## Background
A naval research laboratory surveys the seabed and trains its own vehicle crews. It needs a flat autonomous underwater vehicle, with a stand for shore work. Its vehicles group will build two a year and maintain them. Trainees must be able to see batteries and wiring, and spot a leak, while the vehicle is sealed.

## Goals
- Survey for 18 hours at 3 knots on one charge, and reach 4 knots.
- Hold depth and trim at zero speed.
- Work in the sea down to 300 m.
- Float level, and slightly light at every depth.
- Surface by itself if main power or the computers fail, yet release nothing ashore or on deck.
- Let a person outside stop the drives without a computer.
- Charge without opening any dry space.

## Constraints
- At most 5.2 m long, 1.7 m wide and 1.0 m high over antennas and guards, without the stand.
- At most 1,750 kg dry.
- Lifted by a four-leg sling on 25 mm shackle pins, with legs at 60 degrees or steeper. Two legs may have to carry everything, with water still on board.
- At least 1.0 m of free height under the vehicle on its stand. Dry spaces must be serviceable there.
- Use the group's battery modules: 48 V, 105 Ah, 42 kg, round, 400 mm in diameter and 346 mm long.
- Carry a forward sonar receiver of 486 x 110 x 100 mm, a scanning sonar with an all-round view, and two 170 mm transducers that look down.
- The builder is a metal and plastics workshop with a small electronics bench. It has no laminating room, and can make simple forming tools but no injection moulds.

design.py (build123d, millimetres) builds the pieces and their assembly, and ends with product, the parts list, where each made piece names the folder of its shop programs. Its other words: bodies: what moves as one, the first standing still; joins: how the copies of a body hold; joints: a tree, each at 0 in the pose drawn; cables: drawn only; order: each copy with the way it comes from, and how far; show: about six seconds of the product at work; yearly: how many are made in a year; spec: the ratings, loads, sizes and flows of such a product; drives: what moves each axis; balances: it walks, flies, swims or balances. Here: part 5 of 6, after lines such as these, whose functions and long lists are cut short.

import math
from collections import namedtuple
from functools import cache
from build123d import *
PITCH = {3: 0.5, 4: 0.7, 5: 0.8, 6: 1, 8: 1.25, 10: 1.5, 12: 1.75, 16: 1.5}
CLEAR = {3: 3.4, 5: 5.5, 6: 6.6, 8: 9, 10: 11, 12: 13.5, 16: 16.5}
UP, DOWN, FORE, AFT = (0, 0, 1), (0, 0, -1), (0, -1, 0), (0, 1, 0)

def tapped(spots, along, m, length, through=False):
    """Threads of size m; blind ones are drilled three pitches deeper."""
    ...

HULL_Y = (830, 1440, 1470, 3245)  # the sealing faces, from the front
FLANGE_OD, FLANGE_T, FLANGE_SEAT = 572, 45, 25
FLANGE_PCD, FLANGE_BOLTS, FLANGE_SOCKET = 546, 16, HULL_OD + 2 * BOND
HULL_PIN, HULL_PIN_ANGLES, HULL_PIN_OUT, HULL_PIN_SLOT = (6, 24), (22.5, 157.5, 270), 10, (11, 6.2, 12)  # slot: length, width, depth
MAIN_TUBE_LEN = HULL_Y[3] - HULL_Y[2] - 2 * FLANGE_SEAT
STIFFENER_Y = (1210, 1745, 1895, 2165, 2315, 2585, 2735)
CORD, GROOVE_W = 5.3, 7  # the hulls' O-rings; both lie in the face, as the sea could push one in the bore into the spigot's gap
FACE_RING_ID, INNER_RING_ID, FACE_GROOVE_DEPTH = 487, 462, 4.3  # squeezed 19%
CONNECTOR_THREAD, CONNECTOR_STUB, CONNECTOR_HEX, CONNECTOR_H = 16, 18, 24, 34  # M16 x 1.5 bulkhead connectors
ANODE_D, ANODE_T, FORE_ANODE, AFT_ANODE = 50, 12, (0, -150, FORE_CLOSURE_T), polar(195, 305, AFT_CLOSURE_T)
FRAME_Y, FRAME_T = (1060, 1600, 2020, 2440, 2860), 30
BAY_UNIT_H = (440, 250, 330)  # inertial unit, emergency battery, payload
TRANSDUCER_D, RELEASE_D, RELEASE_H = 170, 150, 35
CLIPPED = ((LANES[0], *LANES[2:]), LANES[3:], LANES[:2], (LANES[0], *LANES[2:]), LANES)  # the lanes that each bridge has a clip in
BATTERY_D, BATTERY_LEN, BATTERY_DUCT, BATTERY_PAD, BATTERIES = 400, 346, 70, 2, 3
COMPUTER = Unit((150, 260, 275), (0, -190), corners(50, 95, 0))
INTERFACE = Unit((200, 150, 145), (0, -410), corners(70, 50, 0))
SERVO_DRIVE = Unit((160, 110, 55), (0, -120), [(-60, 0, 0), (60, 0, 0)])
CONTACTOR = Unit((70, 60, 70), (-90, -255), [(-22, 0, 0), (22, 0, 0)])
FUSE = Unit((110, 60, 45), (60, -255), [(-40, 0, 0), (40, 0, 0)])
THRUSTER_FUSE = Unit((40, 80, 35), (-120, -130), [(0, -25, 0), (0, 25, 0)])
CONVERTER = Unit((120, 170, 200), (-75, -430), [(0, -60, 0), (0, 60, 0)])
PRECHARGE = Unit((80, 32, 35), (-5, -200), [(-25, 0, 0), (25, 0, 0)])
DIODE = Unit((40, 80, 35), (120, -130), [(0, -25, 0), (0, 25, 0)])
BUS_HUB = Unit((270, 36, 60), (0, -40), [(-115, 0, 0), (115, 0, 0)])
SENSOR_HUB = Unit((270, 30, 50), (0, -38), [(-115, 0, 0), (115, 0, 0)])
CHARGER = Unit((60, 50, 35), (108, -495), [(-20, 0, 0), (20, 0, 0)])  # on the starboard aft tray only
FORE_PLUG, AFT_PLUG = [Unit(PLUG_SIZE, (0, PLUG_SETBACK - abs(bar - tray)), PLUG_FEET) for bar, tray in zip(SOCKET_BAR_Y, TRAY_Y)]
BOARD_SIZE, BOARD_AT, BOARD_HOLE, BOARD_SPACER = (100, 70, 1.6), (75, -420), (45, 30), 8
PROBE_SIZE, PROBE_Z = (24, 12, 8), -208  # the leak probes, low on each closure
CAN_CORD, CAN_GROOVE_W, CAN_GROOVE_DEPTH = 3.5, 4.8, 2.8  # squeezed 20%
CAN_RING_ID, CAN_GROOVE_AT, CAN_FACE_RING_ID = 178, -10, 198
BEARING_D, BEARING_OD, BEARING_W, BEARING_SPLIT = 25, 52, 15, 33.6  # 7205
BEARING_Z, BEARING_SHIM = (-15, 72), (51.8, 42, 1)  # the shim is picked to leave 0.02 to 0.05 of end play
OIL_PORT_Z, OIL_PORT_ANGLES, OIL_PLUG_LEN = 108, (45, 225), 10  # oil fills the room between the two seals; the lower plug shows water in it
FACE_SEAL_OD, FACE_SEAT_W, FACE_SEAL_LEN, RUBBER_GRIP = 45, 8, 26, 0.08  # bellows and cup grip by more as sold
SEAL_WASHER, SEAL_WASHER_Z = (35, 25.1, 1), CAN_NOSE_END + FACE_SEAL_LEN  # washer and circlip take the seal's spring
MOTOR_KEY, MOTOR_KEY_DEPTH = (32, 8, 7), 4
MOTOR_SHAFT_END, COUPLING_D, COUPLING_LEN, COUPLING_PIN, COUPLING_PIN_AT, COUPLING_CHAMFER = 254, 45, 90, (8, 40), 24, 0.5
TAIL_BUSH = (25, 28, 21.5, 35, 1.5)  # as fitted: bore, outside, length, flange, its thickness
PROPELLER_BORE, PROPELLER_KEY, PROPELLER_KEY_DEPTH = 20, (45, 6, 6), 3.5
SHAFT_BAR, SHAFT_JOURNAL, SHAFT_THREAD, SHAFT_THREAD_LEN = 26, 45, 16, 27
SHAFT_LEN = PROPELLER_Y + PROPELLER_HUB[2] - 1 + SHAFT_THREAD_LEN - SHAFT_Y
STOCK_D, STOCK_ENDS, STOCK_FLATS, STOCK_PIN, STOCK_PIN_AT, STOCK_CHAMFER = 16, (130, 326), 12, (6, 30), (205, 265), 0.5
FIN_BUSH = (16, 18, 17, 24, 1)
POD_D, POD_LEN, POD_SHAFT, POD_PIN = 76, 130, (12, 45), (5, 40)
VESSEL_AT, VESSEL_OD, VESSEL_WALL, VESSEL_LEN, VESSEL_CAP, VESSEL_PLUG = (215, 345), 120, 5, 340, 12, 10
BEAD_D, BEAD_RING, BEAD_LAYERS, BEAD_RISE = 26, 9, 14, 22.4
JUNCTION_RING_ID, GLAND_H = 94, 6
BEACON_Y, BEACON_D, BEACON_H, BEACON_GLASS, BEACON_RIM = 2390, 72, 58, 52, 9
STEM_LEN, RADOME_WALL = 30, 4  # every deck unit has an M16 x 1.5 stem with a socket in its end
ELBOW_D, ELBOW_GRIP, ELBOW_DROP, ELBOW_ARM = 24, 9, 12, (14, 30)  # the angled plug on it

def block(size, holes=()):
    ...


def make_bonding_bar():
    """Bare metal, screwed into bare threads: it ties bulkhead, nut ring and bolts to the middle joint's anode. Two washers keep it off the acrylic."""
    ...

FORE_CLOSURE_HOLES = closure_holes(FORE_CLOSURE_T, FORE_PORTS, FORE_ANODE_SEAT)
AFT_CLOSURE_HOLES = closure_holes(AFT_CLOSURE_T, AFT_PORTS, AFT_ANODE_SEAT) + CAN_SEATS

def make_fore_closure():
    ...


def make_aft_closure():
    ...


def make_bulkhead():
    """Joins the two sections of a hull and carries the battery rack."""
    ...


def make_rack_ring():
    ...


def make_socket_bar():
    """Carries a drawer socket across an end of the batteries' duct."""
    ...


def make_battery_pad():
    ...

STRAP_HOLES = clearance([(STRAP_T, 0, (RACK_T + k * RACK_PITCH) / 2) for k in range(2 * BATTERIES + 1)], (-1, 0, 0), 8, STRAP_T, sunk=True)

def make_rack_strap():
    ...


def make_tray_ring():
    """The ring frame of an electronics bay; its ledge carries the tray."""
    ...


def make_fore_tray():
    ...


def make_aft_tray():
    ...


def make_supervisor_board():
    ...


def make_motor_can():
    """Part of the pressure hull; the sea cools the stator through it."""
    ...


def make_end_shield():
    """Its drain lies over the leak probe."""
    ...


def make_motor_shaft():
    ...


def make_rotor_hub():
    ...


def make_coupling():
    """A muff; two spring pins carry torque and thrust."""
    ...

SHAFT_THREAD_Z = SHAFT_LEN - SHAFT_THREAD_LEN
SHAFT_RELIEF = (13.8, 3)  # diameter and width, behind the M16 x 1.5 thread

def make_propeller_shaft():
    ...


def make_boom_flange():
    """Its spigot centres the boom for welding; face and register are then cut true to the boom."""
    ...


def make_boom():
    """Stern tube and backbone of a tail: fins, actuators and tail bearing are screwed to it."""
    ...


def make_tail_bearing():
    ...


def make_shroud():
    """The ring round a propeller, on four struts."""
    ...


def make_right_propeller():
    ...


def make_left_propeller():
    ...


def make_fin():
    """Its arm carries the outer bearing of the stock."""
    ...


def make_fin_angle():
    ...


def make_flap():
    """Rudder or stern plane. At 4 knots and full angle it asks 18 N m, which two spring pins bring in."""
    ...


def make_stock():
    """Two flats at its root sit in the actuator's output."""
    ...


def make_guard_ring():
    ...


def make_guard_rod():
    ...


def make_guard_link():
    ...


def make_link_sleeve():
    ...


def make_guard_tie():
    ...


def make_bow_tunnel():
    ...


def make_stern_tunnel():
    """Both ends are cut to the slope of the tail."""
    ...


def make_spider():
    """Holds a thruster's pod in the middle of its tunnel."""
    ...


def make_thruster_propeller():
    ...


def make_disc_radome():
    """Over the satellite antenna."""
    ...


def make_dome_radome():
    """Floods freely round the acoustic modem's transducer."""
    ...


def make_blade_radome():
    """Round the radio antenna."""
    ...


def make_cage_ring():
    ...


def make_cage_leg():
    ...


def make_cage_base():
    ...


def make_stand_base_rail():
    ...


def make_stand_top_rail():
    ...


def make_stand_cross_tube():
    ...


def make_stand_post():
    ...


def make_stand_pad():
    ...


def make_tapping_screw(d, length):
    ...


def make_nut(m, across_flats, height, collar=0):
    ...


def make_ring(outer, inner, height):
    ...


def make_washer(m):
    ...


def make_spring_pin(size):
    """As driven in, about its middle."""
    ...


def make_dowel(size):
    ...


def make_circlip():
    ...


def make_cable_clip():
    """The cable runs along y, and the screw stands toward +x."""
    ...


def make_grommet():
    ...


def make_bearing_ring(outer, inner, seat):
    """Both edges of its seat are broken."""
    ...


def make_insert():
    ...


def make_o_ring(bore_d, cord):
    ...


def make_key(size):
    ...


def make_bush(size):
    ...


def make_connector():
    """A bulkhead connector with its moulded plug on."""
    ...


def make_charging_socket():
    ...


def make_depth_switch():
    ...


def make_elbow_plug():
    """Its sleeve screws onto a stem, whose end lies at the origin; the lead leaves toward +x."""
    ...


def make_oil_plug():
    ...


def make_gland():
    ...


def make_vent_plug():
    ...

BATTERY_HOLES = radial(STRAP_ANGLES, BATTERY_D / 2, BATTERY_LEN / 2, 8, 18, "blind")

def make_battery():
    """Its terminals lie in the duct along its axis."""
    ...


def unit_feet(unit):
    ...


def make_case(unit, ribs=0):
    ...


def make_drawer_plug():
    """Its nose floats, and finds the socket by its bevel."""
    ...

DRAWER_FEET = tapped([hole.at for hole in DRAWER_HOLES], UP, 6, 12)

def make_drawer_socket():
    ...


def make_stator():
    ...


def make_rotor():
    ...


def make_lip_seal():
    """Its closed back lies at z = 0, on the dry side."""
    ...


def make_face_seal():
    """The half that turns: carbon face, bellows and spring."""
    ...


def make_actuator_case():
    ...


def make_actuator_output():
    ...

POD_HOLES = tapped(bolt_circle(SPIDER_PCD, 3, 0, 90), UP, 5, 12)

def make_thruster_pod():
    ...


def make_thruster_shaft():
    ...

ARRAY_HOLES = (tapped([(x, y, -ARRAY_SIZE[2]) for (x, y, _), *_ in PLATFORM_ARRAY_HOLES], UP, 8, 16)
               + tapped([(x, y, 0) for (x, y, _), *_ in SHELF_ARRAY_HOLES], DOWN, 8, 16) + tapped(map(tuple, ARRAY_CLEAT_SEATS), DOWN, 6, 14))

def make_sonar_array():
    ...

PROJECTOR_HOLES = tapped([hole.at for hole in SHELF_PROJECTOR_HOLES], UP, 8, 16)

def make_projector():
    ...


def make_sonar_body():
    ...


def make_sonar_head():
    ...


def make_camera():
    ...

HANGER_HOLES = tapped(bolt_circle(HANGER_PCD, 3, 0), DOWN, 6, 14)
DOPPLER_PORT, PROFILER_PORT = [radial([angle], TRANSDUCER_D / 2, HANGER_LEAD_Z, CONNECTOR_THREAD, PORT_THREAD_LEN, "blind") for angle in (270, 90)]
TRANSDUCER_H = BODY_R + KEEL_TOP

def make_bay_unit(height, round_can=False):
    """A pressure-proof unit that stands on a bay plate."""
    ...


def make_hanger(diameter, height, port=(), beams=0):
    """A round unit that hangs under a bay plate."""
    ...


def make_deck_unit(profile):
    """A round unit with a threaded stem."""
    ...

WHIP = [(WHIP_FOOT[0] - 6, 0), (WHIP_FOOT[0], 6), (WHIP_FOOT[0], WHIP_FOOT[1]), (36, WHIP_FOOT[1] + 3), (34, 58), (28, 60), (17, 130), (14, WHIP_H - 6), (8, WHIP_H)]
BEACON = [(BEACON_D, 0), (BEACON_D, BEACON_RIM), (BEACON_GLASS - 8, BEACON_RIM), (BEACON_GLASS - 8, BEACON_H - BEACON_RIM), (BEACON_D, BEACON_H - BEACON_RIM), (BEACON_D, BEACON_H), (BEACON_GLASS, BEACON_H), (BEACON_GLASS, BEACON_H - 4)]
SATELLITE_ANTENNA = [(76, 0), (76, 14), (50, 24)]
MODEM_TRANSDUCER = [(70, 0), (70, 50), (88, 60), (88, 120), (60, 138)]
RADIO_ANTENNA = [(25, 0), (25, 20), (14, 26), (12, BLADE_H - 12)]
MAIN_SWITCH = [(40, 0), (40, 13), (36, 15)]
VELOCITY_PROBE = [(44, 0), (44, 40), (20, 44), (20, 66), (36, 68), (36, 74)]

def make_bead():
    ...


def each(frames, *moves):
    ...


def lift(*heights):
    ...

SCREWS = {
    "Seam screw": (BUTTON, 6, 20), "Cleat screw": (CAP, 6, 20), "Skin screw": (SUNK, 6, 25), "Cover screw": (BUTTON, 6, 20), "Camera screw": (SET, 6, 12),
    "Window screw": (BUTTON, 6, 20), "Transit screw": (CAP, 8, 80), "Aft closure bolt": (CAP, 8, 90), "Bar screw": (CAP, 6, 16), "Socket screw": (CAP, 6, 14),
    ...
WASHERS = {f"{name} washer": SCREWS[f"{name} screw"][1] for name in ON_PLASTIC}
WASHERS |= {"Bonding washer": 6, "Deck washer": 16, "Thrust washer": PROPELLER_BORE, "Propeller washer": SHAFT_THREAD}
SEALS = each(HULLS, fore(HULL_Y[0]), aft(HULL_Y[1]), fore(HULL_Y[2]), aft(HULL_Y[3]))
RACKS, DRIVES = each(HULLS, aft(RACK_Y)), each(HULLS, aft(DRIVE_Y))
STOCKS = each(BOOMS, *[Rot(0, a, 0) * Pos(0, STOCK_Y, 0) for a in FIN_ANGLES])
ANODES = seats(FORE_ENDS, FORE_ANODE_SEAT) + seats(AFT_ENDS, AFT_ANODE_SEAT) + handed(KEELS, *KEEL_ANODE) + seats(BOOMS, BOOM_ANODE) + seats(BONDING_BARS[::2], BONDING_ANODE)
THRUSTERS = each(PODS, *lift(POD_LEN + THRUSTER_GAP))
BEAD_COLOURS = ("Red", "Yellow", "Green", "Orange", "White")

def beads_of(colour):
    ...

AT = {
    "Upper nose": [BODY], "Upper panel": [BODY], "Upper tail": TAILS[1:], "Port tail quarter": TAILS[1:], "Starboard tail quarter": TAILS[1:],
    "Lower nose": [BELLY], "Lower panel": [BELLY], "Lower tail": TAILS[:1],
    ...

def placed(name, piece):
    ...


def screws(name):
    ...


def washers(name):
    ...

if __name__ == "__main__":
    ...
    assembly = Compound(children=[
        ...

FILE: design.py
        *placed("Bonding bar", make_bonding_bar()),  # Bonding bar
        *placed("Socket bar", make_socket_bar()),  # Socket bar
        *placed("Fore closure", make_fore_closure()),  # Fore closure
        *placed("Bulkhead", make_bulkhead()),  # Bulkhead
        *placed("Aft closure", make_aft_closure()),  # Aft closure
        *placed("Rack ring", make_rack_ring()),  # Rack ring
        *placed("Battery pad", make_battery_pad()),  # Battery pad
        *placed("Rack strap", make_rack_strap()),  # Rack strap
        *placed("Fore tray", make_fore_tray()),  # Fore tray
        *placed("Aft tray", make_aft_tray()),  # Aft tray
        *placed("Tray ring", make_tray_ring()),  # Tray ring
        *placed("Supervisor board", make_supervisor_board()),  # Supervisor board
        *placed("Motor can", make_motor_can()),  # Motor can
        *placed("End shield", make_end_shield()),  # End shield
        *placed("Rotor hub", make_rotor_hub()),  # Rotor hub
        *placed("Motor shaft", make_motor_shaft()),  # Motor shaft
        *placed("Coupling", make_coupling()),  # Coupling
        *placed("Propeller shaft", make_propeller_shaft()),  # Propeller shaft
        *placed("Boom flange", make_boom_flange()),  # Boom flange
        *placed("Boom", make_boom()),  # Boom
        *placed("Tail bearing", make_tail_bearing()),  # Tail bearing
        *placed("Shroud", make_shroud()),  # Shroud
        *placed("Right propeller", make_right_propeller()),  # Right propeller
        *placed("Left propeller", make_left_propeller()),  # Left propeller
        *placed("Fin", make_fin()),  # Fin
        *placed("Fin angle", make_fin_angle()),  # Fin angle
        *placed("Flap", make_flap()),  # Flap
        *placed("Stock", make_stock()),  # Stock
        *placed("Guard ring", make_guard_ring()),  # Guard ring
        *placed("Guard rod", make_guard_rod()),  # Guard rod
        *placed("Guard tie", make_guard_tie()),  # Guard tie
        *placed("Guard link", make_guard_link()),  # Guard link
        *placed("Link sleeve", make_link_sleeve()),  # Link sleeve
        *placed("Bow tunnel", make_bow_tunnel()),  # Bow tunnel
        *placed("Stern tunnel", make_stern_tunnel()),  # Stern tunnel
        *placed("Spider", make_spider()),  # Spider
        *placed("Thruster propeller", make_thruster_propeller()),  # Thruster propeller
        *placed("Disc radome", make_disc_radome()),  # Disc radome
        *placed("Dome radome", make_dome_radome()),  # Dome radome
        *placed("Blade radome", make_blade_radome()),  # Blade radome
        *placed("Cage base", make_cage_base()),  # Cage base
        *placed("Cage leg", make_cage_leg()),  # Cage leg
        *placed("Cage ring", make_cage_ring()),  # Cage ring
        *placed("Stand base rail", make_stand_base_rail()),  # Stand base rail
        *placed("Stand top rail", make_stand_top_rail()),  # Stand top rail
        *placed("Stand cross tube", make_stand_cross_tube()),  # Stand cross tube
        *placed("Stand post", make_stand_post()),  # Stand post
        *placed("Stand pad", make_stand_pad()),  # Stand pad
        *placed("Camera", make_camera()),  # Camera
        *placed("Doppler log", make_hanger(TRANSDUCER_D, TRANSDUCER_H, DOPPLER_PORT, 4)),  # Doppler log
        *placed("Weight release", make_hanger(RELEASE_D, RELEASE_H)),  # Weight release
        *placed("Profiler", make_hanger(TRANSDUCER_D, TRANSDUCER_H, PROFILER_PORT)),  # Profiler
        *placed("Inertial unit", make_bay_unit(BAY_UNIT_H[0])),  # Inertial unit
        *placed("Emergency battery", make_bay_unit(BAY_UNIT_H[1], True)),  # Emergency battery
        *placed("Payload bottle", make_bay_unit(BAY_UNIT_H[2], True)),  # Payload bottle
        *placed("Sonar array", make_sonar_array()),  # Sonar array
        *placed("Sonar projector", make_projector()),  # Sonar projector
        *placed("Sonar body", make_sonar_body()),  # Sonar body
        *placed("Sonar head", make_sonar_head()),  # Sonar head
        *placed("Red bead", make_bead()),  # Red bead
        *placed("Yellow bead", make_bead()),  # Yellow bead
        *placed("Green bead", make_bead()),  # Green bead
        *placed("Orange bead", make_bead()),  # Orange bead
        *placed("White bead", make_bead()),  # White bead
        *placed("Main switch", make_deck_unit(MAIN_SWITCH)),  # Main switch
        *placed("Beacon switch", make_deck_unit(MAIN_SWITCH)),  # Beacon switch
        *placed("Satellite antenna", make_deck_unit(SATELLITE_ANTENNA)),  # Satellite antenna
        *placed("Modem transducer", make_deck_unit(MODEM_TRANSDUCER)),  # Modem transducer
        *placed("Radio antenna", make_deck_unit(RADIO_ANTENNA)),  # Radio antenna
        *placed("Velocity probe", make_deck_unit(VELOCITY_PROBE)),  # Velocity probe
        *placed("Beacon", make_deck_unit(BEACON)),  # Beacon
        *placed("Beacon glass", make_ring(BEACON_GLASS, BEACON_GLASS - 8, BEACON_H - 2 * BEACON_RIM)),  # Beacon glass
        *placed("Whip antenna", make_deck_unit(WHIP)),  # Whip antenna
        *placed("Junction connector", make_connector()),  # Junction connector
        *placed("Lid gland", make_gland()),  # Lid gland
        *placed("Fore connector", make_connector()),  # Fore connector
        *placed("Switch connector", make_connector()),  # Switch connector
        *placed("Aft connector", make_connector()),  # Aft connector
        *placed("Thruster connector", make_connector()),  # Thruster connector
        *placed("Coax connector", make_connector()),  # Coax connector
        *placed("Charge connector", make_connector()),  # Charge connector
        *placed("Charging socket", make_charging_socket()),  # Charging socket
        *placed("Hanger connector", make_connector()),  # Hanger connector
        *placed("Vent plug", make_vent_plug()),  # Vent plug
        *placed("Blanking plug", make_vent_plug()),  # Blanking plug
        *placed("Oil plug", make_oil_plug()),  # Oil plug
        *placed("Depth switch", make_depth_switch()),  # Depth switch
        *placed("Antenna plug", make_elbow_plug()),  # Antenna plug
        *placed("Deck plug", make_elbow_plug()),  # Deck plug
        *placed("Battery", make_battery()),  # Battery
        *placed("Leak probe", block(PROBE_SIZE)),  # Leak probe
        *placed("Computer", make_case(COMPUTER)),  # Computer
        *placed("Interface unit", make_case(INTERFACE)),  # Interface unit
        *placed("Servo drive", make_case(SERVO_DRIVE, 9)),  # Servo drive
        *placed("Contactor", make_case(CONTACTOR)),  # Contactor
        *placed("Main fuse", make_case(FUSE)),  # Main fuse
        *placed("Thruster fuse", make_case(THRUSTER_FUSE)),  # Thruster fuse
        *placed("Converter", make_case(CONVERTER, 7)),  # Converter
        *placed("Precharge unit", make_case(PRECHARGE)),  # Precharge unit
        *placed("Charging diode", make_case(DIODE)),  # Charging diode
        *placed("Bus hub", make_case(BUS_HUB)),  # Bus hub
        *placed("Sensor hub", make_case(SENSOR_HUB)),  # Sensor hub
        *placed("Emergency charger", make_case(CHARGER)),  # Emergency charger
        *placed("Drawer plug", make_drawer_plug()),  # Drawer plug
        *placed("Drawer socket", make_drawer_socket()),  # Drawer socket
        *placed("Stator", make_stator()),  # Stator
        *placed("Rotor", make_rotor()),  # Rotor
        *placed("Bearing inner ring", make_bearing_ring(BEARING_SPLIT, BEARING_D, BEARING_D)),  # Bearing inner ring

        *placed("Bearing outer ring", make_bearing_ring(BEARING_OD, BEARING_SPLIT + 0.1, BEARING_OD)),  # Bearing outer ring
        *placed("Lip seal", make_lip_seal()),  # Lip seal
        *placed("Seal seat", make_ring(FACE_SEAL_OD + RUBBER_GRIP, 28, FACE_SEAT_W)),  # Seal seat
        *placed("Face seal", make_face_seal()),  # Face seal
        *placed("Bearing shim", make_ring(*BEARING_SHIM)),  # Bearing shim
        *placed("Seal washer", make_ring(*SEAL_WASHER)),  # Seal washer
        *placed("Circlip", make_circlip()),  # Circlip
        *placed("Actuator case", make_actuator_case()),  # Actuator case
        *placed("Actuator output", make_actuator_output()),  # Actuator output
        *placed("Thruster pod", make_thruster_pod()),  # Thruster pod
        *placed("Thruster shaft", make_thruster_shaft()),  # Thruster shaft
        *placed("Tail bush", make_bush(TAIL_BUSH)),  # Tail bush
        *placed("Fin bush", make_bush(FIN_BUSH)),  # Fin bush
        *placed("Motor key", make_key(MOTOR_KEY)),  # Motor key
        *placed("Propeller key", make_key(PROPELLER_KEY)),  # Propeller key
        *placed("Inner O-ring", make_o_ring(INNER_RING_ID, CORD)),  # Inner O-ring
        *placed("Face O-ring", make_o_ring(FACE_RING_ID, CORD)),  # Face O-ring
        *placed("Can O-ring", make_o_ring(CAN_RING_ID, CAN_CORD)),  # Can O-ring
        *placed("Can face O-ring", make_o_ring(CAN_FACE_RING_ID, CAN_CORD)),  # Can face O-ring
        *placed("Lid O-ring", make_o_ring(JUNCTION_RING_ID, CAN_CORD)),  # Lid O-ring
        *placed("Coupling pin", make_spring_pin(COUPLING_PIN)),  # Coupling pin
        *placed("Stock pin", make_spring_pin(STOCK_PIN)),  # Stock pin
        *placed("Hull pin", make_dowel(HULL_PIN)),  # Hull pin
        *placed("Thruster pin", make_spring_pin(POD_PIN)),  # Thruster pin
        *placed("Cleat insert", make_insert()),  # Cleat insert
        *placed("Chin insert", make_insert()),  # Chin insert
        *placed("Cone insert", make_insert()),  # Cone insert
        *placed("Wedge insert", make_insert()),  # Wedge insert
        *placed("Tail cleat insert", make_insert()),  # Tail cleat insert
        *placed("Spider insert", make_insert()),  # Spider insert
        *placed("Camera insert", make_insert()),  # Camera insert
        *placed("Spider shim", make_washer(6)),  # Spider shim
        *placed("Grommet", make_grommet()),  # Grommet
        *placed("Cable clip", make_cable_clip()),  # Cable clip
        *placed("Anode", make_ring(ANODE_D, CLEAR[8], ANODE_T)),  # Anode
        *placed("Board spacer", make_ring(6, 3.2, BOARD_SPACER)),  # Board spacer
        *placed("Deck nut", make_nut(16, 24, 8)),  # Deck nut
        *placed("Switch nut", make_nut(16, 24, 8)),  # Switch nut
        *placed("Propeller nut", make_nut(16, 24, 14.8, 4.8)),  # Propeller nut
        *placed("Lug nut", make_nut(10, 16, 8.4, 3)),  # Lug nut
        *placed("Radome screw", make_tapping_screw(4.8, 19)),  # Radome screw
        *washers("Seam washer"),  # Seam washer
        *washers("Cleat washer"),  # Cleat washer
        *washers("Window washer"),  # Window washer
        *washers("Cover washer"),  # Cover washer
        *washers("Chin washer"),  # Chin washer
        *washers("Tail lap washer"),  # Tail lap washer
        *washers("Lower tail washer"),  # Lower tail washer
        *washers("Quarter washer"),  # Quarter washer
        *washers("Bonding washer"),  # Bonding washer
        *washers("Clip washer"),  # Clip washer
        *washers("Shroud washer"),  # Shroud washer
        *washers("Spider washer"),  # Spider washer
        *washers("Pod washer"),  # Pod washer
        *washers("Deck washer"),  # Deck washer
        *washers("Thrust washer"),  # Thrust washer
        *washers("Propeller washer"),  # Propeller washer
        *screws("Seam screw"),  # Seam screw
        *screws("Cleat screw"),  # Cleat screw
        *screws("Skin screw"),  # Skin screw
        *screws("Cover screw"),  # Cover screw
        *screws("Chin screw"),  # Chin screw
        *screws("Tail lap screw"),  # Tail lap screw
        *screws("Lower tail screw"),  # Lower tail screw
        *screws("Quarter screw"),  # Quarter screw
        *screws("Web screw"),  # Web screw
        *screws("Bonding screw"),  # Bonding screw
        *screws("Charger screw"),  # Charger screw
        *screws("Camera screw"),  # Camera screw
        *screws("Clamp screw"),  # Clamp screw
        *screws("Rail screw"),  # Rail screw
        *screws("Lug screw"),  # Lug screw
        *screws("Peg screw"),  # Peg screw
        *screws("Clip screw"),  # Clip screw
        *screws("Keel screw"),  # Keel screw
        *screws("Trim screw"),  # Trim screw
        *screws("Weight pin screw"),  # Weight pin screw
        *screws("Anode screw"),  # Anode screw
        *screws("Bay screw"),  # Bay screw
        *screws("Hanger screw"),  # Hanger screw
        *screws("Bay unit screw"),  # Bay unit screw
        *screws("Platform screw"),  # Platform screw
        *screws("Array screw"),  # Array screw
        *screws("Shelf screw"),  # Shelf screw
        *screws("Mast screw"),  # Mast screw
        *screws("Collar screw"),  # Collar screw
        *screws("Pinch screw"),  # Pinch screw
        *screws("Vessel screw"),  # Vessel screw
        *screws("Post screw"),  # Post screw
        *screws("Lid screw"),  # Lid screw
        *screws("Junction screw"),  # Junction screw
        *screws("Closure bolt"),  # Closure bolt
        *screws("Aft closure bolt"),  # Aft closure bolt
        *screws("Bar screw"),  # Bar screw
        *screws("Socket screw"),  # Socket screw
        *screws("Window screw"),  # Window screw
        *screws("Transit screw"),  # Transit screw
        *screws("Bulkhead bolt"),  # Bulkhead bolt
        *screws("Rack screw"),  # Rack screw
        *screws("Strap screw"),  # Strap screw
        *screws("Tray screw"),  # Tray screw
        *screws("Ring screw"),  # Ring screw
        *screws("Fore unit screw"),  # Fore unit screw
        *screws("Aft unit screw"),  # Aft unit screw
        *screws("Board screw"),  # Board screw
        *screws("Can screw"),  # Can screw
        *screws("Shield screw"),  # Shield screw
        *screws("Boom screw"),  # Boom screw
        *screws("Tail screw"),  # Tail screw
        *screws("Shroud screw"),  # Shroud screw
        *screws("Fin screw"),  # Fin screw
        *screws("Angle screw"),  # Angle screw
        *screws("Actuator screw"),  # Actuator screw
        *screws("Guard screw"),  # Guard screw
        *screws("Spider screw"),  # Spider screw
        *screws("Pod screw"),  # Pod screw
    ])


# ================================================================ the product
def threads(holes):
    return [{"male": False, "d": hole.d, "pitch": PITCH[hole.d], "from": list(hole.at), "to": list(Vector(hole.at) + Vector(hole.along) * hole.depth)}
            for hole in holes if hole.kind in ("blind", "through")]


def male(d, start, end):
    return [{"male": True, "d": d, "pitch": PITCH[d], "from": [0, 0, start], "to": [0, 0, end]}]


def made(material, finish, *names, **more):
    return {name: {"folder": name.lower().replace(" ", "_"), "material": material, "finish": finish, **more} for name in names}


def unit(description, finish, grams, material="aluminium", **more):
    return {"bought": description, "material": material, "finish": finish, "grams": grams, **more}


def connector(contacts):
    return unit(f"wet-mate bulkhead connector M16 x 1.5 with O-ring and moulded plug, {contacts}", "black rubber", 110, "stainless steel", threads=male(16, 0, -CONNECTOR_STUB))


ALLOY, SHEET_ALLOY, STAINLESS, ACETAL = "aluminium 6061-T6", "aluminium 5052-H32", "stainless steel 316", "acetal (POM)"
YELLOW, RED, GREY, STEEL = "#f7d400 paint", "#c8101c paint", "#8d9298 plastic", "stainless steel"
MOTOR = "frameless torque motor 150 x 40, bore 98, 14 N m at 1000 rpm, 48 V 36 A, Hall sensors"
BEARING = "angular contact ball bearing 7205 B, 25 x 52 x 15"
FACE_SEAL = "mechanical face seal 25 mm, balanced, carbon on silicon carbide, 40 bar"
ACTUATOR = "subsea rotary servo actuator 24 V 40 W, strain wave 100 to 1, 24 N m, absolute encoder, CAN"
THRUSTER = "oil-filled geared brushless thruster motor 48 V 770 W, 4.2 N m at 1400 rpm, with driver, CAN"
SONAR = "scanning sonar 675 kHz, 24 V 10 W, with stepper motor"
STROBE = "recovery strobe beacon 24 V 2 W"
CONNECTOR = connector("8 pins, 600 V 25 A")
STEM = male(16, 0, -STEM_LEN)

PIECES = {
    **made("ABS", YELLOW, "Upper nose", "Upper panel", "Upper tail", "Port tail quarter", "Starboard tail quarter", "Lower nose", "Lower panel", "Lower tail"),
    **made("acrylic", "clear", "Deck window", "Nose window", "Side window", "Port tail window", "Starboard tail window", "Fore tube", "Main tube", "Hull flange",
           "Stiffener", "Bow tunnel", "Stern tunnel", "Vessel base", "Vessel tube", "Vessel cap", "Nose lap", "Window lap"),
    **made("ABS", GREY, "Belly lap"),
    **made("PA12", YELLOW, "Port camera pod", "Starboard camera pod"),
    **made("PA12", RED, "Disc radome", "Dome radome", "Blade radome"),
    **made("PA12", GREY, "Side cleat", "Nose cleat", "Bow cleat", "Front tail cleat", "Rear tail cleat", "Starboard chin lap", "Port chin lap", "Cone lap", "Wedge lap",
           "Flap", "Right propeller", "Left propeller"),
    **made("PA12", "black plastic", "Shroud", "Spider", "Thruster propeller"),
    **made(ACETAL, GREY, "Fin"),
    **made(ALLOY, "#a3141e anodised aluminium", "Junction pot", "Transit disc"),
    **made(ALLOY, "grey anodised aluminium", "Junction lid"),
    **made(ALLOY, "aluminium", "Bridge", "Saddle", "Lift rail", "Keel bar", "Bay plate", "Foam plate", "Platform", "Platform post", "Sonar shelf", "Sonar collar", "Junction post",
           "Long tail post", "Short tail post", "Weight pin", "Backing ring", "Rack ring", "Rack strap", "Tray ring", "End shield", "Rotor hub", "Boom flange", "Boom", "Fin angle",
           "Belly strap", "Nut ring", "Socket bar", "Keel web", "Bonding bar"),
    **made(ALLOY, "dark grey anodised aluminium", "Fore closure", "Bulkhead", "Aft closure", "Motor can", "Tail bearing"),
    **made(SHEET_ALLOY, "aluminium", "Fore tray", "Aft tray", "Sonar mast"),
    **made(STAINLESS, STEEL, "Lug", "Motor shaft", "Coupling", "Propeller shaft", "Stock", "Guard ring", "Guard rod", "Guard tie", "Guard link", "Link sleeve", "Cage base", "Cage leg", "Cage ring"),
    **made("stainless steel 304", STEEL, "Stand base rail", "Stand top rail", "Stand cross tube", "Stand post"),
    **made("rubber EPDM", "black rubber", "Liner", "Battery pad", "Stand pad", "Bow fender", "Side fender", "Stern fender"),
    **made("foam", "#7c8085 foam", "Bow foam", "Nose foam", "Middle foam", "Bay foam", "Stern foam", "Tail foam"),  # closed-cell buoyancy foam of 250 kg/m3, rated for 300 m
    **made("mild steel S235", "zinc steel", "Drop weight", "Trim weight"),
    **made("FR4", "green", "Supervisor board"),
    "Camera": unit("subsea camera with lamp 24 V 8 W", "grey paint", 450),
    "Doppler log": unit("Doppler velocity log 600 kHz with depth sensor, 24 V 12 W", "dark blue plastic", 4800, threads=threads(HANGER_HOLES + DOPPLER_PORT)),
    "Profiler": unit("sub-bottom profiler transducer 10 kHz", "black rubber", 6500, threads=threads(HANGER_HOLES + PROFILER_PORT)),
    "Weight release": unit("subsea permanent holding magnet 2 kN with release coil 24 V 20 W", STEEL, 4200, "steel pot magnet with coil", threads=threads(HANGER_HOLES)),
    "Inertial unit": unit("fibre-optic inertial navigation unit in a subsea housing, 24 V 20 W", RED, 16000),
    "Emergency battery": unit("subsea emergency battery, lithium iron phosphate 24 V 20 Ah, with protection, thermistor, charging input, outputs fused 2 A and release timer", "grey paint", 9500),
    "Payload bottle": unit("profiler transceiver in a subsea housing, 24 V 40 W", "grey paint", 11000),
    "Sonar array": unit("forward-looking sonar receiver array, 24 V 35 W", "black plastic", 9500, threads=threads(ARRAY_HOLES)),
    "Sonar projector": unit("sector scan sonar projector, 120 degrees, 24 V 20 W", "black plastic", 2400, threads=threads(PROJECTOR_HOLES)),
    "Sonar body": unit(SONAR, "black paint", 2400), "Sonar head": unit(SONAR, "#143c28 plastic", 600),
    **{f"{colour} bead": unit("hollow buoyancy bead 26 mm", f"{colour.lower()} plastic", 4, "PP", rattles=True) for colour in BEAD_COLOURS},
    "Main switch": unit("subsea magnetic main and stop switch, latching, four poles 60 V 1 A, two moulded leads", "black plastic", 60, "epoxy potting", threads=STEM),
    "Beacon switch": unit("subsea magnetic switch, latching, two poles 60 V 1 A, two moulded leads", "black plastic", 60, "epoxy potting", threads=STEM),
    "Satellite antenna": unit("pressure-proof GNSS antenna 5 V", "white plastic", 250, "epoxy potting", threads=STEM),
    "Modem transducer": unit("acoustic modem with transducer 24 V 30 W", "black rubber", 1400, threads=STEM),
    "Radio antenna": unit("pressure-proof WLAN antenna 2.4 GHz", "black plastic", 120, "epoxy potting", threads=STEM),
    "Velocity probe": unit("sound velocity probe 24 V 0.5 W", STEEL, 350, "titanium", threads=STEM),
    "Beacon": unit(STROBE, RED, 380, threads=STEM), "Beacon glass": unit(STROBE, "#30060c plastic", 60, "glass"),
    "Whip antenna": unit("pressure-proof UHF whip antenna", "white plastic", 300, "epoxy potting", threads=STEM),
    "Junction connector": CONNECTOR, "Fore connector": CONNECTOR, "Aft connector": CONNECTOR, "Hanger connector": CONNECTOR,
    # no plug fits a port of another voltage
    "Thruster connector": connector("5 pins, 600 V 30 A"), "Charge connector": connector("2 pins, 600 V 30 A"), "Coax connector": connector("coaxial, 50 ohm, to 3 GHz"),
    "Switch connector": connector("4 pins, 300 V 5 A"),
    "Charging socket": unit("wet-mate panel socket M16 x 1.5, moulded onto its cable, with blanking plug, 2 pins, 600 V 30 A", "black rubber", 120, "stainless steel", threads=male(16, 0, -CONNECTOR_STUB)),
    **{name: unit(f"wet-mate angled plug with locking sleeve M16 x 1.5, {contacts}", "black rubber", 45, "stainless steel", threads=threads(tapped([(0, 0, ELBOW_GRIP)], DOWN, 16, ELBOW_GRIP)))
       for name, contacts in (("Antenna plug", "coaxial, 50 ohm"), ("Deck plug", "6 pins, 300 V 5 A"))},
    "Depth switch": unit("subsea pressure switch M16 x 1.5, 24 V 3 A, closes at 0.3 bar, proof to 60 bar", STEEL, 250, "stainless steel", threads=male(16, 0, -CONNECTOR_STUB)),
    "Oil plug": unit("taper screw plug DIN 906 M16 x 1.5, stainless A4", STEEL, 13, STAINLESS, threads=male(16, 0, -OIL_PLUG_LEN)),
    "Drawer plug": unit("blind-mate drawer connector 80 V, floating plug on a foot: 12 power contacts 60 A, 20 signal, 1 coaxial", "black plastic", 600, "PA6-GF30", threads=threads(unit_feet(AFT_PLUG))),
    "Drawer socket": unit("blind-mate drawer connector 80 V, touch-proof socket with a funnel: 12 power contacts 60 A, 20 signal, 1 coaxial", "black plastic", 300, "PA6-GF30", threads=threads(DRAWER_FEET)),
    "Precharge unit": unit("precharge relay 80 V with resistor 22 ohm 50 W, coil 24 V", "black plastic", 150, "PA6-GF30", threads=threads(unit_feet(PRECHARGE))),
    "Charging diode": unit("ideal diode module 80 V 40 A", "black paint", 160, threads=threads(unit_feet(DIODE))),
    "Bus hub": unit("CAN and power distribution hub 24 V 25 A with terminator, six ports with electronic fuses: 12 A, and five of 6 A", "black plastic", 450, "PA6-GF30",
                    threads=threads(unit_feet(BUS_HUB))),
    "Sensor hub": unit("Ethernet and power distribution hub 24 V 15 A, seven ports with electronic fuses: 5 A, and six of 3 A", "black plastic", 400, "PA6-GF30",
                       threads=threads(unit_feet(SENSOR_HUB))),
    "Emergency charger": unit("isolated battery charger 48 V to 28.8 V 2 A, with reverse blocking", "black paint", 180, threads=threads(unit_feet(CHARGER))),
    "Anode": unit("zinc anode, disc 50 x 12, for an M8 screw", "zinc", 160, "zinc"),
    "Lid gland": unit("potted cable penetrator M16 x 1.5 with O-ring", "grey anodised aluminium", 14, threads=male(16, 0, -CONNECTOR_STUB)),
    "Vent plug": unit("vacuum and relief plug M16 x 1.5 with O-ring", STEEL, 30, "stainless steel", threads=male(16, 0, -12)),
    "Blanking plug": unit("blanking plug M16 x 1.5 with O-ring", STEEL, 30, "stainless steel", threads=male(16, 0, -12)),
    "Battery": unit("lithium iron phosphate battery module 48 V 105 Ah with protection and thermistor", "#5c7a1e paint", 42000, threads=threads(BATTERY_HOLES)),
    "Computer": unit("rugged computer 24 V 60 W, with CAN and Ethernet", "#b87a14 paint", 11000, threads=threads(unit_feet(COMPUTER))),
    "Interface unit": unit("radio, GNSS receiver with antenna feed, and sensor interface unit 24 V 25 W", "#66807a paint", 6500, threads=threads(unit_feet(INTERFACE))),
    "Servo drive": unit("three-phase servo drive 48 V, 50 A, 100 A peak, CAN", "black paint", 1100, threads=threads(unit_feet(SERVO_DRIVE))),
    "Contactor": unit("sealed DC contactor 150 A with mirror contact, coil 24 V", "black plastic", 450, "PA6-GF30", threads=threads(unit_feet(CONTACTOR))),
    "Leak probe": unit("leak sensor with sponge tip, two leads", "blue plastic", 3, "PA6"),
    "Main fuse": unit("fuse box 80 V with bus studs, fuses 100 A, 20 A, 25 A and 3 A", "black plastic", 350, "PA6-GF30", threads=threads(unit_feet(FUSE))),
    "Thruster fuse": unit("fuse box 80 V, two fuses 25 A", "black plastic", 120, "PA6-GF30", threads=threads(unit_feet(THRUSTER_FUSE))),
    "Converter": unit("isolated DC converter 48 V to 24 V 600 W with enable input and insulation monitor", "#b87a14 paint", 4500, threads=threads(unit_feet(CONVERTER))),
    "Stator": unit(MOTOR, "copper", 2400, "laminated steel and copper"), "Rotor": unit(MOTOR, "nickel", 920, "steel ring with neodymium magnets"),
    "Bearing inner ring": unit(BEARING, "steel", 45, "steel"), "Bearing outer ring": unit(BEARING, "steel", 90, "steel"),
    "Lip seal": unit("high-pressure rotary shaft seal 25 x 35 x 7, PTFE lip in an FKM case, 40 bar", "black rubber", 12, "rubber"),
    "Seal seat": unit(FACE_SEAL, "dark grey", 25, "silicon carbide"), "Face seal": unit(FACE_SEAL, STEEL, 80, "stainless steel"),
    "Actuator case": unit(ACTUATOR, "black anodised aluminium", 1250), "Actuator output": unit(ACTUATOR, STEEL, 200, "stainless steel"),
    "Thruster pod": unit(THRUSTER, "black anodised aluminium", 2400, threads=threads(POD_HOLES)), "Thruster shaft": unit(THRUSTER, STEEL, 80, "stainless steel"),
    "Tail bush": unit("flanged plain bush 25 x 28 x 21.5, flange 35, water-lubricated", "dark grey plastic", 4.7, "PPS with PTFE"),
    "Fin bush": unit("flanged plain bush 16 x 18 x 17, flange 24, water-lubricated", "dark grey plastic", 1.6, "PPS with PTFE"),
    "Motor key": unit("parallel key DIN6885 A 8 x 7 x 32, steel C45", "bright steel", 13, "steel C45"),
    "Propeller key": unit("parallel key DIN6885 A 6 x 6 x 45, stainless A4", STEEL, 12, STAINLESS),
    "Bearing shim": unit("shim ring 42 x 52 x 1, steel, DIN 988", "steel", 5.7, "steel strip, cold rolled"),
    "Seal washer": unit("shim ring 25 x 35 x 1, stainless, DIN 988", STEEL, 3.7, STAINLESS),
    "Circlip": unit("shaft circlip DIN 471 25 x 1.2, groove 23.9 x 1.3, stainless", STEEL, 1.8, "stainless spring steel 301", flexible=True),
    **{name: unit(f"slotted spring pin ISO 8752 {d} x {length}, heavy duty, stainless", STEEL, grams, "stainless spring steel 301")
       for name, (d, length), grams in (("Coupling pin", COUPLING_PIN, 9), ("Stock pin", STOCK_PIN, 4), ("Thruster pin", POD_PIN, 3.7))},
    "Cable clip": unit("nylon P-clip 8 mm, 10 wide, M4, black", "black plastic", 0.75, "pa6", flexible=True),
    "Grommet": unit("split rubber grommet for a 23 mm hole, 23 x 10, 8 mm panel", "black rubber", 7, "rubber", flexible=True),
    "Board spacer": unit("spacer sleeve 3.2 x 6 x 8, nylon", "white plastic", 0.2, "PA6"),
    "Inner O-ring": {"bought": f"ORING {INNER_RING_ID}x{CORD}"}, "Face O-ring": {"bought": f"ORING {FACE_RING_ID}x{CORD}"},
    "Can O-ring": {"bought": f"ORING {CAN_RING_ID}x{CAN_CORD}"}, "Can face O-ring": {"bought": f"ORING {CAN_FACE_RING_ID}x{CAN_CORD}"},
    "Lid O-ring": {"bought": f"ORING {JUNCTION_RING_ID}x{CAN_CORD}"},
    "Spider shim": {"bought": "NYLON M6"},
    **{name: {"bought": size, "material": STAINLESS, "finish": STEEL} for name, size in {
        **{f"{name} insert": "INSERT M6x10" for name in ("Cleat", "Chin", "Cone", "Wedge", "Tail cleat", "Spider", "Camera")},
        "Radome screw": "TAPPING 4.8x19", "Hull pin": f"ISO2338 {HULL_PIN[0]}x{HULL_PIN[1]}", "Lug nut": "ISO7040 M10",
        "Deck nut": "ISO4035 M16x1.5", "Switch nut": "ISO4035 M16x1.5", "Propeller nut": "ISO10511 M16x1.5",
        **{name: f"ISO7089 M{m}" for name, m in WASHERS.items()},
        **{name: f"{standard} M{m}x{length}" for name, (standard, m, length) in SCREWS.items()}}.items()},
}
PIECES["Propeller shaft"]["threads"] = male(SHAFT_THREAD, SHAFT_LEN, SHAFT_THREAD_Z + SHAFT_RELIEF[1])
PIECES["Fore closure"]["threads"] = threads(FORE_CLOSURE_HOLES)
PIECES["Aft closure"]["threads"] = threads(AFT_CLOSURE_HOLES)


def copies(name, k=0, shares=1):
    """The names of a piece's copies; with shares, the k-th of so many equal runs of them."""
    count = len(AT[name]) // shares
    return [f"{name}-{n + 1}" for n in range(k * count, (k + 1) * count)]


def joined(how, name, hosts):
    """Joins each copy of a piece to its host; the copies are dealt out evenly over the hosts."""
    hosts = copies(hosts) if isinstance(hosts, str) else hosts
    return [[copy, hosts[n * len(hosts) // len(AT[name])], how] for n, copy in enumerate(copies(name))]


SIDES = ("starboard", "port")
FIN_NAMES = ("starboard lower rudder", "starboard plane", "starboard upper rudder", "port upper rudder", "port plane", "port lower rudder")
THRUSTER_NAMES = ("bow thruster", "starboard stern thruster", "port stern thruster")
PROPELLER_COPIES = ("Right propeller-1", "Left propeller-1")
TUNNEL_COPIES = ["Bow tunnel-1", "Stern tunnel-1", "Stern tunnel-2"]
POD_COPIES = ["Starboard camera pod-1", "Port camera pod-1"]
FOAM_COPIES = ["Middle foam-1", "Bay foam-1", "Stern foam-1"]
CLEAT_COPIES = copies("Side cleat") + copies("Nose cleat") + copies("Bow cleat")
TAIL_CLEAT_COPIES = copies("Front tail cleat") + copies("Rear tail cleat")
END_LAPS = {"Chin insert": ["Starboard chin lap-1", "Port chin lap-1", *copies("Belly lap")], "Cone insert": copies("Cone lap"), "Wedge insert": copies("Wedge lap")}  # by their inserts
HULL_TUBES = [f"{tube_name}-{k}" for k in (1, 2) for tube_name in ("Fore tube", "Main tube")]
SHAFT_LINE = ("Rotor", "Rotor hub", "Motor shaft", "Motor key", "Bearing inner ring", "Face seal", "Seal washer", "Circlip", "Coupling", "Coupling pin",
              "Propeller shaft", "Thrust washer", "Propeller key", "Propeller washer", "Propeller nut")

BODIES = {
    "hull": [],
    **{f"{side} propeller": [PROPELLER_COPIES[k], *[copy for name in SHAFT_LINE for copy in copies(name, k, 2)]] for k, side in enumerate(SIDES)},
    **{fin: [copy for name in ("Flap", "Stock", "Stock pin", "Actuator output") for copy in copies(name, k, len(FIN_NAMES))] for k, fin in enumerate(FIN_NAMES)},
    **{thruster: [f"{name}-{k + 1}" for name in ("Thruster propeller", "Thruster shaft", "Thruster pin")] for k, thruster in enumerate(THRUSTER_NAMES)},
    "sonar head": ["Sonar head-1"],
}

JOINS = [
    # fairing: the deck's seam and long windows are bonded flush, on laps; the lower panel's laps are bonded to it alone
    *joined("glue", "Nose lap", "Upper nose"), *joined("glue", "Nose lap", "Upper panel"), *[[lap, "Lower panel-1", "glue"] for laps in END_LAPS.values() for lap in laps],
    *joined("glue", "Window lap", "Upper panel"), *joined("glue", "Window lap", ["Deck window-1", *copies("Side window")]),
    ["Upper nose-1", "Upper panel-1", "glue"],
    ["Deck window-1", "Upper panel-1", "glue"], ["Nose window-1", "Upper nose-1", "glue"], *joined("glue", "Side window", "Upper panel"),
    ["Port tail window-1", "Port tail quarter-1", "glue"], ["Starboard tail window-1", "Starboard tail quarter-1", "glue"],
    *joined("glue", "Side cleat", "Lower panel"), *joined("glue", "Nose cleat", "Lower nose"), *[[pod, "Lower nose-1", "glue"] for pod in POD_COPIES],
    *joined("glue", "Bow fender", "Lower nose"), *joined("glue", "Side fender", "Lower panel"), *joined("glue", "Stern fender", "Lower panel"),
    ["Bow tunnel-1", "Lower panel-1", "glue"], *joined("glue", "Stern tunnel", "Lower tail"), *joined("snap", "Grommet", TUNNEL_COPIES),
    # the knurled inserts are melted in, which is called pressed here
    *joined("press", "Cleat insert", CLEAT_COPIES), *joined("press", "Spider insert", "Spider"), *joined("press", "Camera insert", POD_COPIES),
    *joined("press", "Tail cleat insert", TAIL_CLEAT_COPIES), *[join for insert, laps in END_LAPS.items() for join in joined("press", insert, laps)],
    # hulls and frames
    *joined("glue", "Hull flange", HULL_TUBES), *joined("glue", "Stiffener", [HULL_TUBES[2 * k + (y > HULL_Y[1])] for k in (0, 1) for y in STIFFENER_Y]),
    *joined("glue", "Liner", copies("Saddle") + copies("Bridge")),
    *joined("clamp", "Liner", [HULL_TUBES[2 * (k == half) + (y > HULL_Y[1])] for half in (0, 1) for y in FRAME_Y for k in (0, 1)]),
    *joined("glue", "Battery pad", "Battery"), *joined("glue", "Leak probe", copies("Aft closure") + copies("Fore closure")), ["Tail foam-1", "Lower tail-1", "glue"],
    *joined("glue", "Nose foam", "Platform"), *joined("glue", "Bow foam", "Platform"), *joined("glue", "Foam plate", FOAM_COPIES), ["Drop weight-1", "Weight release-1", "magnet"],
    ["Sonar collar-1", "Sonar body-1", "clamp"], ["Vessel tube-1", "Vessel base-1", "glue"], ["Vessel cap-1", "Vessel tube-1", "glue"],
    # shaft lines
    *joined("glue", "Stator", "Motor can"), *joined("glue", "Rotor", "Rotor hub"), *joined("press", "Bearing inner ring", "Motor shaft"),
    *joined("press", "Rotor hub", "Motor shaft"),  # warmed and shrunk on over its key
    *joined("press", "Bearing outer ring", [f"{name}-{k}" for k in (1, 2) for name in ("End shield", "Motor can")]), *joined("snap", "Circlip", "Motor shaft"),
    # seals, bushes and spring pins are sold oversize and drawn as fitted
    *joined("press", "Lip seal", "Motor can"), *joined("press", "Seal seat", "Motor can"), *joined("press", "Face seal", "Motor shaft"),
    *joined("press", "Coupling pin", "Coupling"), *joined("press", "Tail bush", "Tail bearing"), *joined("press", "Fin bush", "Fin"),
    *joined("press", "Stock pin", "Stock"), *joined("press", "Thruster pin", "Thruster shaft"),
    *joined("press", "Hull pin", [f"{name}-{k}" for k in (1, 2) for name in ("Fore closure", "Bulkhead", "Bulkhead", "Aft closure")]),
    # TIG welds
    *joined("weld", "Boom", "Boom flange"), *joined("weld", "Guard rod", "Guard ring"),
    *[[rod_copy, tie, "weld"] for k in range(6) for rod_copy in copies("Guard rod", k, 6) for tie in copies("Guard tie", k, 6)],
    *joined("weld", "Guard link", 2 * copies("Guard ring")), *joined("weld", "Guard link", "Link sleeve"),
    *joined("weld", "Cage leg", "Cage base"), *joined("weld", "Cage leg", "Cage ring"),
    *joined("weld", "Stand post", "Stand base rail"), *joined("weld", "Stand post", "Stand top rail"),
    *[[cross, f"Stand {level} rail-{k}", "weld"] for n, level in enumerate(("base", "top")) for cross in copies("Stand cross tube", n, 2) for k in (1, 2)],
    *joined("glue", "Stand pad", "Stand top rail"), *[[strap, pad, "rests"] for strap in copies("Belly strap") for pad in copies("Stand pad")],
]


def heading(place):
    return [round(v, 4) + 0.0 for v in place.z_axis.direction]


def hinge(name, place, axis=None, **more):
    return {"name": name, "type": "hinge", "on": "hull", "moves": name, "at": [round(v, 3) for v in place.position], "axis": axis or heading(place), **more}


FIN_RANGE = 30
JOINTS = [
    *[hinge(f"{side} propeller", place) for side, place in zip(SIDES, DRIVES)],
    *[hinge(name, place, [1, 0, 0] if "plane" in name else [0, 0, 1], range=[-FIN_RANGE, FIN_RANGE]) for name, place in zip(FIN_NAMES, each(STOCKS, *lift(STOCK_ENDS[0])))],
    *[hinge(name, place) for name, place in zip(THRUSTER_NAMES, THRUSTERS)],
    hinge("sonar head", AT["Sonar head"][0]),
]

MOTORS = [
    *[{"joint": f"{side} propeller", "by": [f"Stator-{k + 1}", f"Rotor-{k + 1}"], "rated": 14, "peak": 38, "speed": 6000} for k, side in enumerate(SIDES)],
    *[{"joint": name, "by": [f"Actuator case-{k + 1}", f"Actuator output-{k + 1}"], "rated": 24, "peak": 54, "speed": 30} for k, name in enumerate(FIN_NAMES)],
    *[{"joint": name, "by": [f"Thruster pod-{k + 1}", f"Thruster shaft-{k + 1}"], "rated": 4.2, "peak": 7, "speed": 8400} for k, name in enumerate(THRUSTER_NAMES)],
    {"joint": "sonar head", "by": ["Sonar body-1", "Sonar head-1"], "rated": 0.3, "peak": 0.5, "speed": 90},
]


# ---------------------------------------------------------------- order of assembly
def put(names, way=None, travel=0):
    names = [names] if isinstance(names, str) else list(names)
    return {"put": names, "from": list(way), "travel": travel} if way else {"put": names}


def fit(name, k=0, shares=1, travel=None, sense=1):
    """Steps that bring copies in along their own axes, those of one direction together."""
    ways = {}
    for copy in copies(name, k, shares):
        ways.setdefault(tuple(sense * v + 0.0 for v in heading(AT[name][int(copy.rpartition("-")[2]) - 1])), []).append(copy)
    return [put(names, way, travel or SCREWS[name][2] + 5) for way, names in ways.items()]


def fit_on_washers(name, k=0, shares=1):
    return [*fit(f"{name} washer", k, shares, 10), *fit(f"{name} screw", k, shares)]


def fit_anode(k):
    return [*fit("Anode", k, len(ANODES), 20), *fit("Anode screw", k, len(ANODES))]


def round_hull(name, k, shares, travel):
    """A ring of fasteners: the upper half comes in from above, then the lower half from below."""
    way = heading(AT[name][k * FLANGE_BOLTS])
    halves = [copies(name, 2 * k + half, 2 * shares) for half in (0, 1)]
    return [{"put": half, "path": [[travel * v for v in way], [0, 0, side * FLANGE_OD / 2]]} for half, side in zip(halves, (1, -1))]


def half_rings(names):
    return [put(names[0::2], UP, FLANGE_OD / 2), put(names[1::2], DOWN, FLANGE_OD / 2)]


def aside(name, way, travel, *steps):
    """Builds a group aside, then brings it in."""
    return [{"group": name, "steps": list(steps)}, put(f"@{name}", way, travel)]


def bearing(n):
    return [f"Bearing inner ring-{n}", f"Bearing outer ring-{n}"]


def seal_steps(n, way):
    return [*fit("Hull pin", n - 1, len(SEALS), 40, -1), put(f"Face O-ring-{n}", way, 40), put(f"Inner O-ring-{n}", way, 40)]


def socket_steps(k, way):
    return [*aside(f"socket {k + 1}", way, 40, put(f"Socket bar-{k + 1}"), put(f"Drawer socket-{k + 1}", way, 20), *fit("Socket screw", k, 4)), *fit("Bar screw", k, 4)]


def drive_steps(k):
    n = k + 1
    return [put(f"Motor can-{n}"), put(f"Lip seal-{n}", AFT, 60), put(f"Stator-{n}", FORE, 100), put(f"Seal seat-{n}", AFT, 20),
            *aside(f"rotor {n}", FORE, 290, put(f"Motor shaft-{n}"), *fit("Motor key", k, 2, 20), put(f"Rotor hub-{n}", FORE, 90), put(f"Rotor-{n}", FORE, 90),
                   put(bearing(2 * n - 1), FORE, 25), put(bearing(2 * n), AFT, 190)),
            *aside(f"end shield {n}", FORE, 40, put(f"End shield-{n}"), put(f"Bearing shim-{n}", AFT, 25)), *fit("Shield screw", k, 2),
            *[put(f"{name}-{n}", AFT, 145) for name in ("Face seal", "Seal washer", "Circlip")], *fit("Oil plug", k, 2, 20), put(f"Can O-ring-{n}", FORE, 40)]


def tray_steps(name, k, way, *steps):
    """A tray is loaded and wired, its ring is passed over it a little low, and it is screwed to its closure."""
    ring = {"put": [f"Tray ring-{k + 1}"], "path": [[0, 0, -8], [290 * v for v in way]]}
    ring_screws = {"put": copies("Ring screw", k, 4), "path": [[0, 0, 220], [-100 * v for v in way]]}
    return [*aside(f"tray {k + 1}", way, 40, put(name), *steps, ring, ring_screws), *fit("Tray screw", k, 4)]


def hull_steps(k):
    """The rack is wired while it lies open. A long bit reaches the bulkhead's bolts through the holes of the front flange."""
    n, side = k + 1, SIDES[k]
    flanges, rings, backing, nuts, pads = [copies(name, k, 2) for name in ("Hull flange", "Stiffener", "Backing ring", "Nut ring", "Battery pad")]
    rack = [put(f"Rack ring-{4 * k + 1}", AFT, 30), *fit("Rack screw", k, 2)]
    for j in range(BATTERIES):
        rack += [put(name, AFT, 30) for name in (pads[2 * j], f"Battery-{3 * k + j + 1}", pads[2 * j + 1], f"Rack ring-{4 * k + j + 2}")]
    for j in range(4 * k, 4 * k + 4):
        rack += [put(f"Rack strap-{j + 1}", heading(AT["Strap screw"][j * len(STRAP_HOLES)]), 160), *fit("Strap screw", j, 8)]
    bonds = [step for j in (2 * k, 2 * k + 1) for step in (*fit("Bonding washer", j, 4, 10), *fit("Bonding bar", j, 4, 20), *fit("Bonding screw", j, 4))]
    return [put(f"Bulkhead-{n}"), *fit("Peg screw", k, 2), *seal_steps(4 * k + 2, FORE), *seal_steps(4 * k + 3, AFT), *rack, *socket_steps(2 * k, FORE), *socket_steps(2 * k + 1, AFT),
            *aside(f"{side} main section", AFT, 1220, put(f"Main tube-{n}"), put(rings[1:], AFT, MAIN_TUBE_LEN), put(flanges[2], FORE, 40), put(flanges[3], AFT, 40)),
            *aside(f"{side} fore section", FORE, 80, put(f"Fore tube-{n}"), put(rings[:1], AFT, 230), put(flanges[0], FORE, 40), put(flanges[1], AFT, 40)),
            *half_rings(backing + nuts[2:4]), *round_hull("Bulkhead bolt", k, 2, 145), *bonds, *fit_anode(8 + k), *half_rings(nuts[:2] + nuts[4:])]


def end_steps(k):
    """Both ends of a hull slide in while it lies in its frames and belly, and come out the same way for service. Meanwhile guide studs, in place
    of bolts, keep the nut ring's halves on the flange."""
    n, side = k + 1, SIDES[k]
    fore_tray = tray_steps(f"Fore tray-{n}", k, AFT, put([f"{name}-{n}" for name in ("Computer", "Interface unit", "Sensor hub", "Drawer plug")], UP, 20), *fit("Fore unit screw", k, 2))
    power = [f"{name}-{n}" for name in ("Servo drive", "Contactor", "Main fuse", "Thruster fuse", "Converter", "Precharge unit", "Charging diode", "Bus hub")]
    charger = [] if k else [put("Emergency charger-1", UP, 200), *fit("Charger screw")]
    aft_tray = tray_steps(f"Aft tray-{n}", 2 + k, FORE, put([*power, f"Drawer plug-{n + 2}"], UP, 20),
                          *fit("Aft unit screw", k, 2), *charger, *fit("Board spacer", k, 2, 20), put(f"Supervisor board-{n}", UP, 200), *fit("Board screw", k, 2))
    signals = [copy for copy, place in zip(copies("Fore connector"), AT["Fore connector"]) if (place.position.X > 0) == k]
    others = ["Blanking plug-1"] if k else ["Thruster connector-3", "Coax connector-3"]
    fore_ports = [put([*signals, f"Switch connector-{n}", *others], FORE, 25), *fit("Vent plug", k, 2, 20)]
    aft_ports = put(copies("Aft connector", k, 2) + [f"{name} connector-{n}" for name in ("Thruster", "Coax", "Charge")], AFT, 25)
    return [*aside(f"{side} fore end", FORE, 600, put(f"Fore closure-{n}"), *seal_steps(4 * k + 1, AFT), put(f"Leak probe-{n + 2}", AFT, 20), *fore_ports, *fit_anode(k), *fore_tray),
            *fit("Closure bolt", k, 2),
            *aside(f"{side} aft end", AFT, 600, put(f"Aft closure-{n}"), *seal_steps(4 * k + 4, FORE), put(f"Leak probe-{n}", FORE, 20), aft_ports, *fit_anode(2 + k),
                   put(f"Can face O-ring-{n}", AFT, 20), *aside(f"{side} drive", AFT, 60, *drive_steps(k)), *fit("Can screw", k, 2), *aft_tray),
            *fit("Aft closure bolt", k, 2)]


def tail_steps(k):
    n = k + 1
    steps = [put(f"Coupling-{n}", AFT, 60), put(f"Propeller shaft-{n}", AFT, 60), *fit("Coupling pin", k, 2, 50),
             *aside(f"boom {n}", AFT, 1200, put(f"Boom flange-{n}"), put(f"Boom-{n}", AFT, 20), *fit_anode(6 + k)), *fit("Boom screw", k, 2),
             *aside(f"tail bearing {n}", AFT, 360, put(f"Tail bearing-{n}"), put(f"Tail bush-{n}", AFT, 30)), *fit("Tail screw", k, 2)]
    for j in range(3 * k, 3 * k + 3):
        out = heading(STOCKS[j])
        steps += [put([f"Actuator case-{j + 1}", f"Actuator output-{j + 1}"], out, 300), *fit("Actuator screw", j, 6),
                  *aside(f"fin {j + 1}", out, 300, put(f"Fin-{j + 1}"), *fit("Fin bush", j, 6, 20), *fit("Fin angle", j, 6, 20), *fit("Fin screw", j, 6)), *fit("Angle screw", j, 6)]
    return steps


def bay_steps(k, below, *more):
    return aside(f"bay {k + 1}", UP, 400, put(f"Bay plate-{k + 1}"), put(below, DOWN, 20), *fit("Hanger screw", k, 3), *more)


def bridge_steps(k):
    """Its clips are closed when the cables are laid."""
    first = sum(map(len, CLIPPED[:k]))
    clips, rings, heads = [copies(name)[first:first + len(CLIPPED[k])] for name in ("Cable clip", "Clip washer", "Clip screw")]
    return aside(f"bridge {k + 1}", UP, 420, put(f"Bridge-{k + 1}"), put(clips, DOWN, 20), put(rings, DOWN, 10), put(heads, DOWN, 20))


def thruster_steps(k):
    n = k + 1
    return [put(TUNNEL_COPIES[k]),
            *aside(f"thruster {n}", UP, 460, put(f"Spider-{n}"), *fit("Spider insert", k, 3, 20), put([f"Thruster pod-{n}", f"Thruster shaft-{n}"], UP, 30), *fit_on_washers("Pod", k, 3),
                   put(f"Thruster propeller-{n}", UP, 50), *fit("Thruster pin", k, 3, 110)),
            put(copies("Spider shim", k, 3), DOWN, 250), *fit_on_washers("Spider", k, 3), *fit("Grommet", k, 3, 20)]


def cleat_steps(names, insert="Cleat insert", hosts=CLEAT_COPIES, way=UP, travel=80):
    """Cleats or laps get their inserts, and are then put in place."""
    return [step for name in names for step in aside(f"{name} with inserts", way, travel, put(name), *fit(insert, hosts.index(name), len(hosts), 20))]


PORT, STARBOARD = (1, 0, 0), (-1, 0, 0)

BEAD_COPIES = {k: f"{colour} bead-{n + 1}" for colour in BEAD_COLOURS for n, k in enumerate(beads_of(colour))}
PLATFORM_STEPS = [
    put("Platform-1"), put("Sonar array-1", UP, 20), *fit("Array screw"), put("Sonar shelf-1", UP, 20), put("Sonar projector-1", UP, 20), *fit("Shelf screw"),
    *cleat_steps(CLEAT_COPIES[-2:]), *fit_on_washers("Cleat"), put("Sonar mast-1", UP, 120), *fit("Mast screw"), put("Main switch-1", UP, 40), *fit("Switch nut", travel=35),
    put("Sonar collar-1", FORE, 20), *fit("Collar screw"), put(["Sonar body-1", "Sonar head-1"], UP, 210), *fit("Pinch screw"),
    *aside("trim vessel", UP, 420, put("Vessel base-1"), put("Vessel tube-1", UP, 20),
           *[put([BEAD_COPIES[layer * BEAD_RING + k] for k in range(BEAD_RING)], UP, VESSEL_LEN) for layer in range(BEAD_LAYERS)], put("Vessel cap-1", UP, 20)), *fit("Vessel screw"),
    put(copies("Junction post"), UP, 20), *fit("Post screw"), put(copies("Nose foam") + copies("Bow foam"), UP, 20)]
JUNCTION_STEPS = [put("Junction pot-1"), *fit("Junction connector", travel=25),
                  *aside("junction lid", UP, 20, put("Junction lid-1"), put("Lid O-ring-1", DOWN, 20), *fit("Lid gland", travel=25)), *fit("Lid screw")]
BELLY_STEPS = [
    put("Lower panel-1"), *[step for insert, laps in END_LAPS.items() for step in cleat_steps(laps, insert, laps, UP, 340)],
    *aside("bow tunnel", UP, 680, *thruster_steps(0)), *cleat_steps(copies("Side cleat")),
    put(["Side fender-1", "Stern fender-1"], STARBOARD, 40), put(["Side fender-2", "Stern fender-2"], PORT, 40)]
CHIN_STEPS = [
    put("Lower nose-1"), *cleat_steps(copies("Nose cleat")), put("Bow fender-1", STARBOARD, 520), put("Bow fender-2", PORT, 520),
    put(POD_COPIES, FORE, 100), *fit("Camera insert", travel=20), put(copies("Camera"), FORE, 140), *fit("Camera screw")]
STERN_STEPS = [
    put("Lower tail-1"), put("Tail foam-1", UP, 200), put(copies("Long tail post") + copies("Short tail post"), UP, 350),
    *cleat_steps(copies("Front tail cleat", 0, 2) + copies("Rear tail cleat"), "Tail cleat insert", TAIL_CLEAT_COPIES), *fit_on_washers("Lower tail"),
    *aside("starboard tunnel", UP, 620, *thruster_steps(1)), *aside("port tunnel", UP, 620, *thruster_steps(2))]
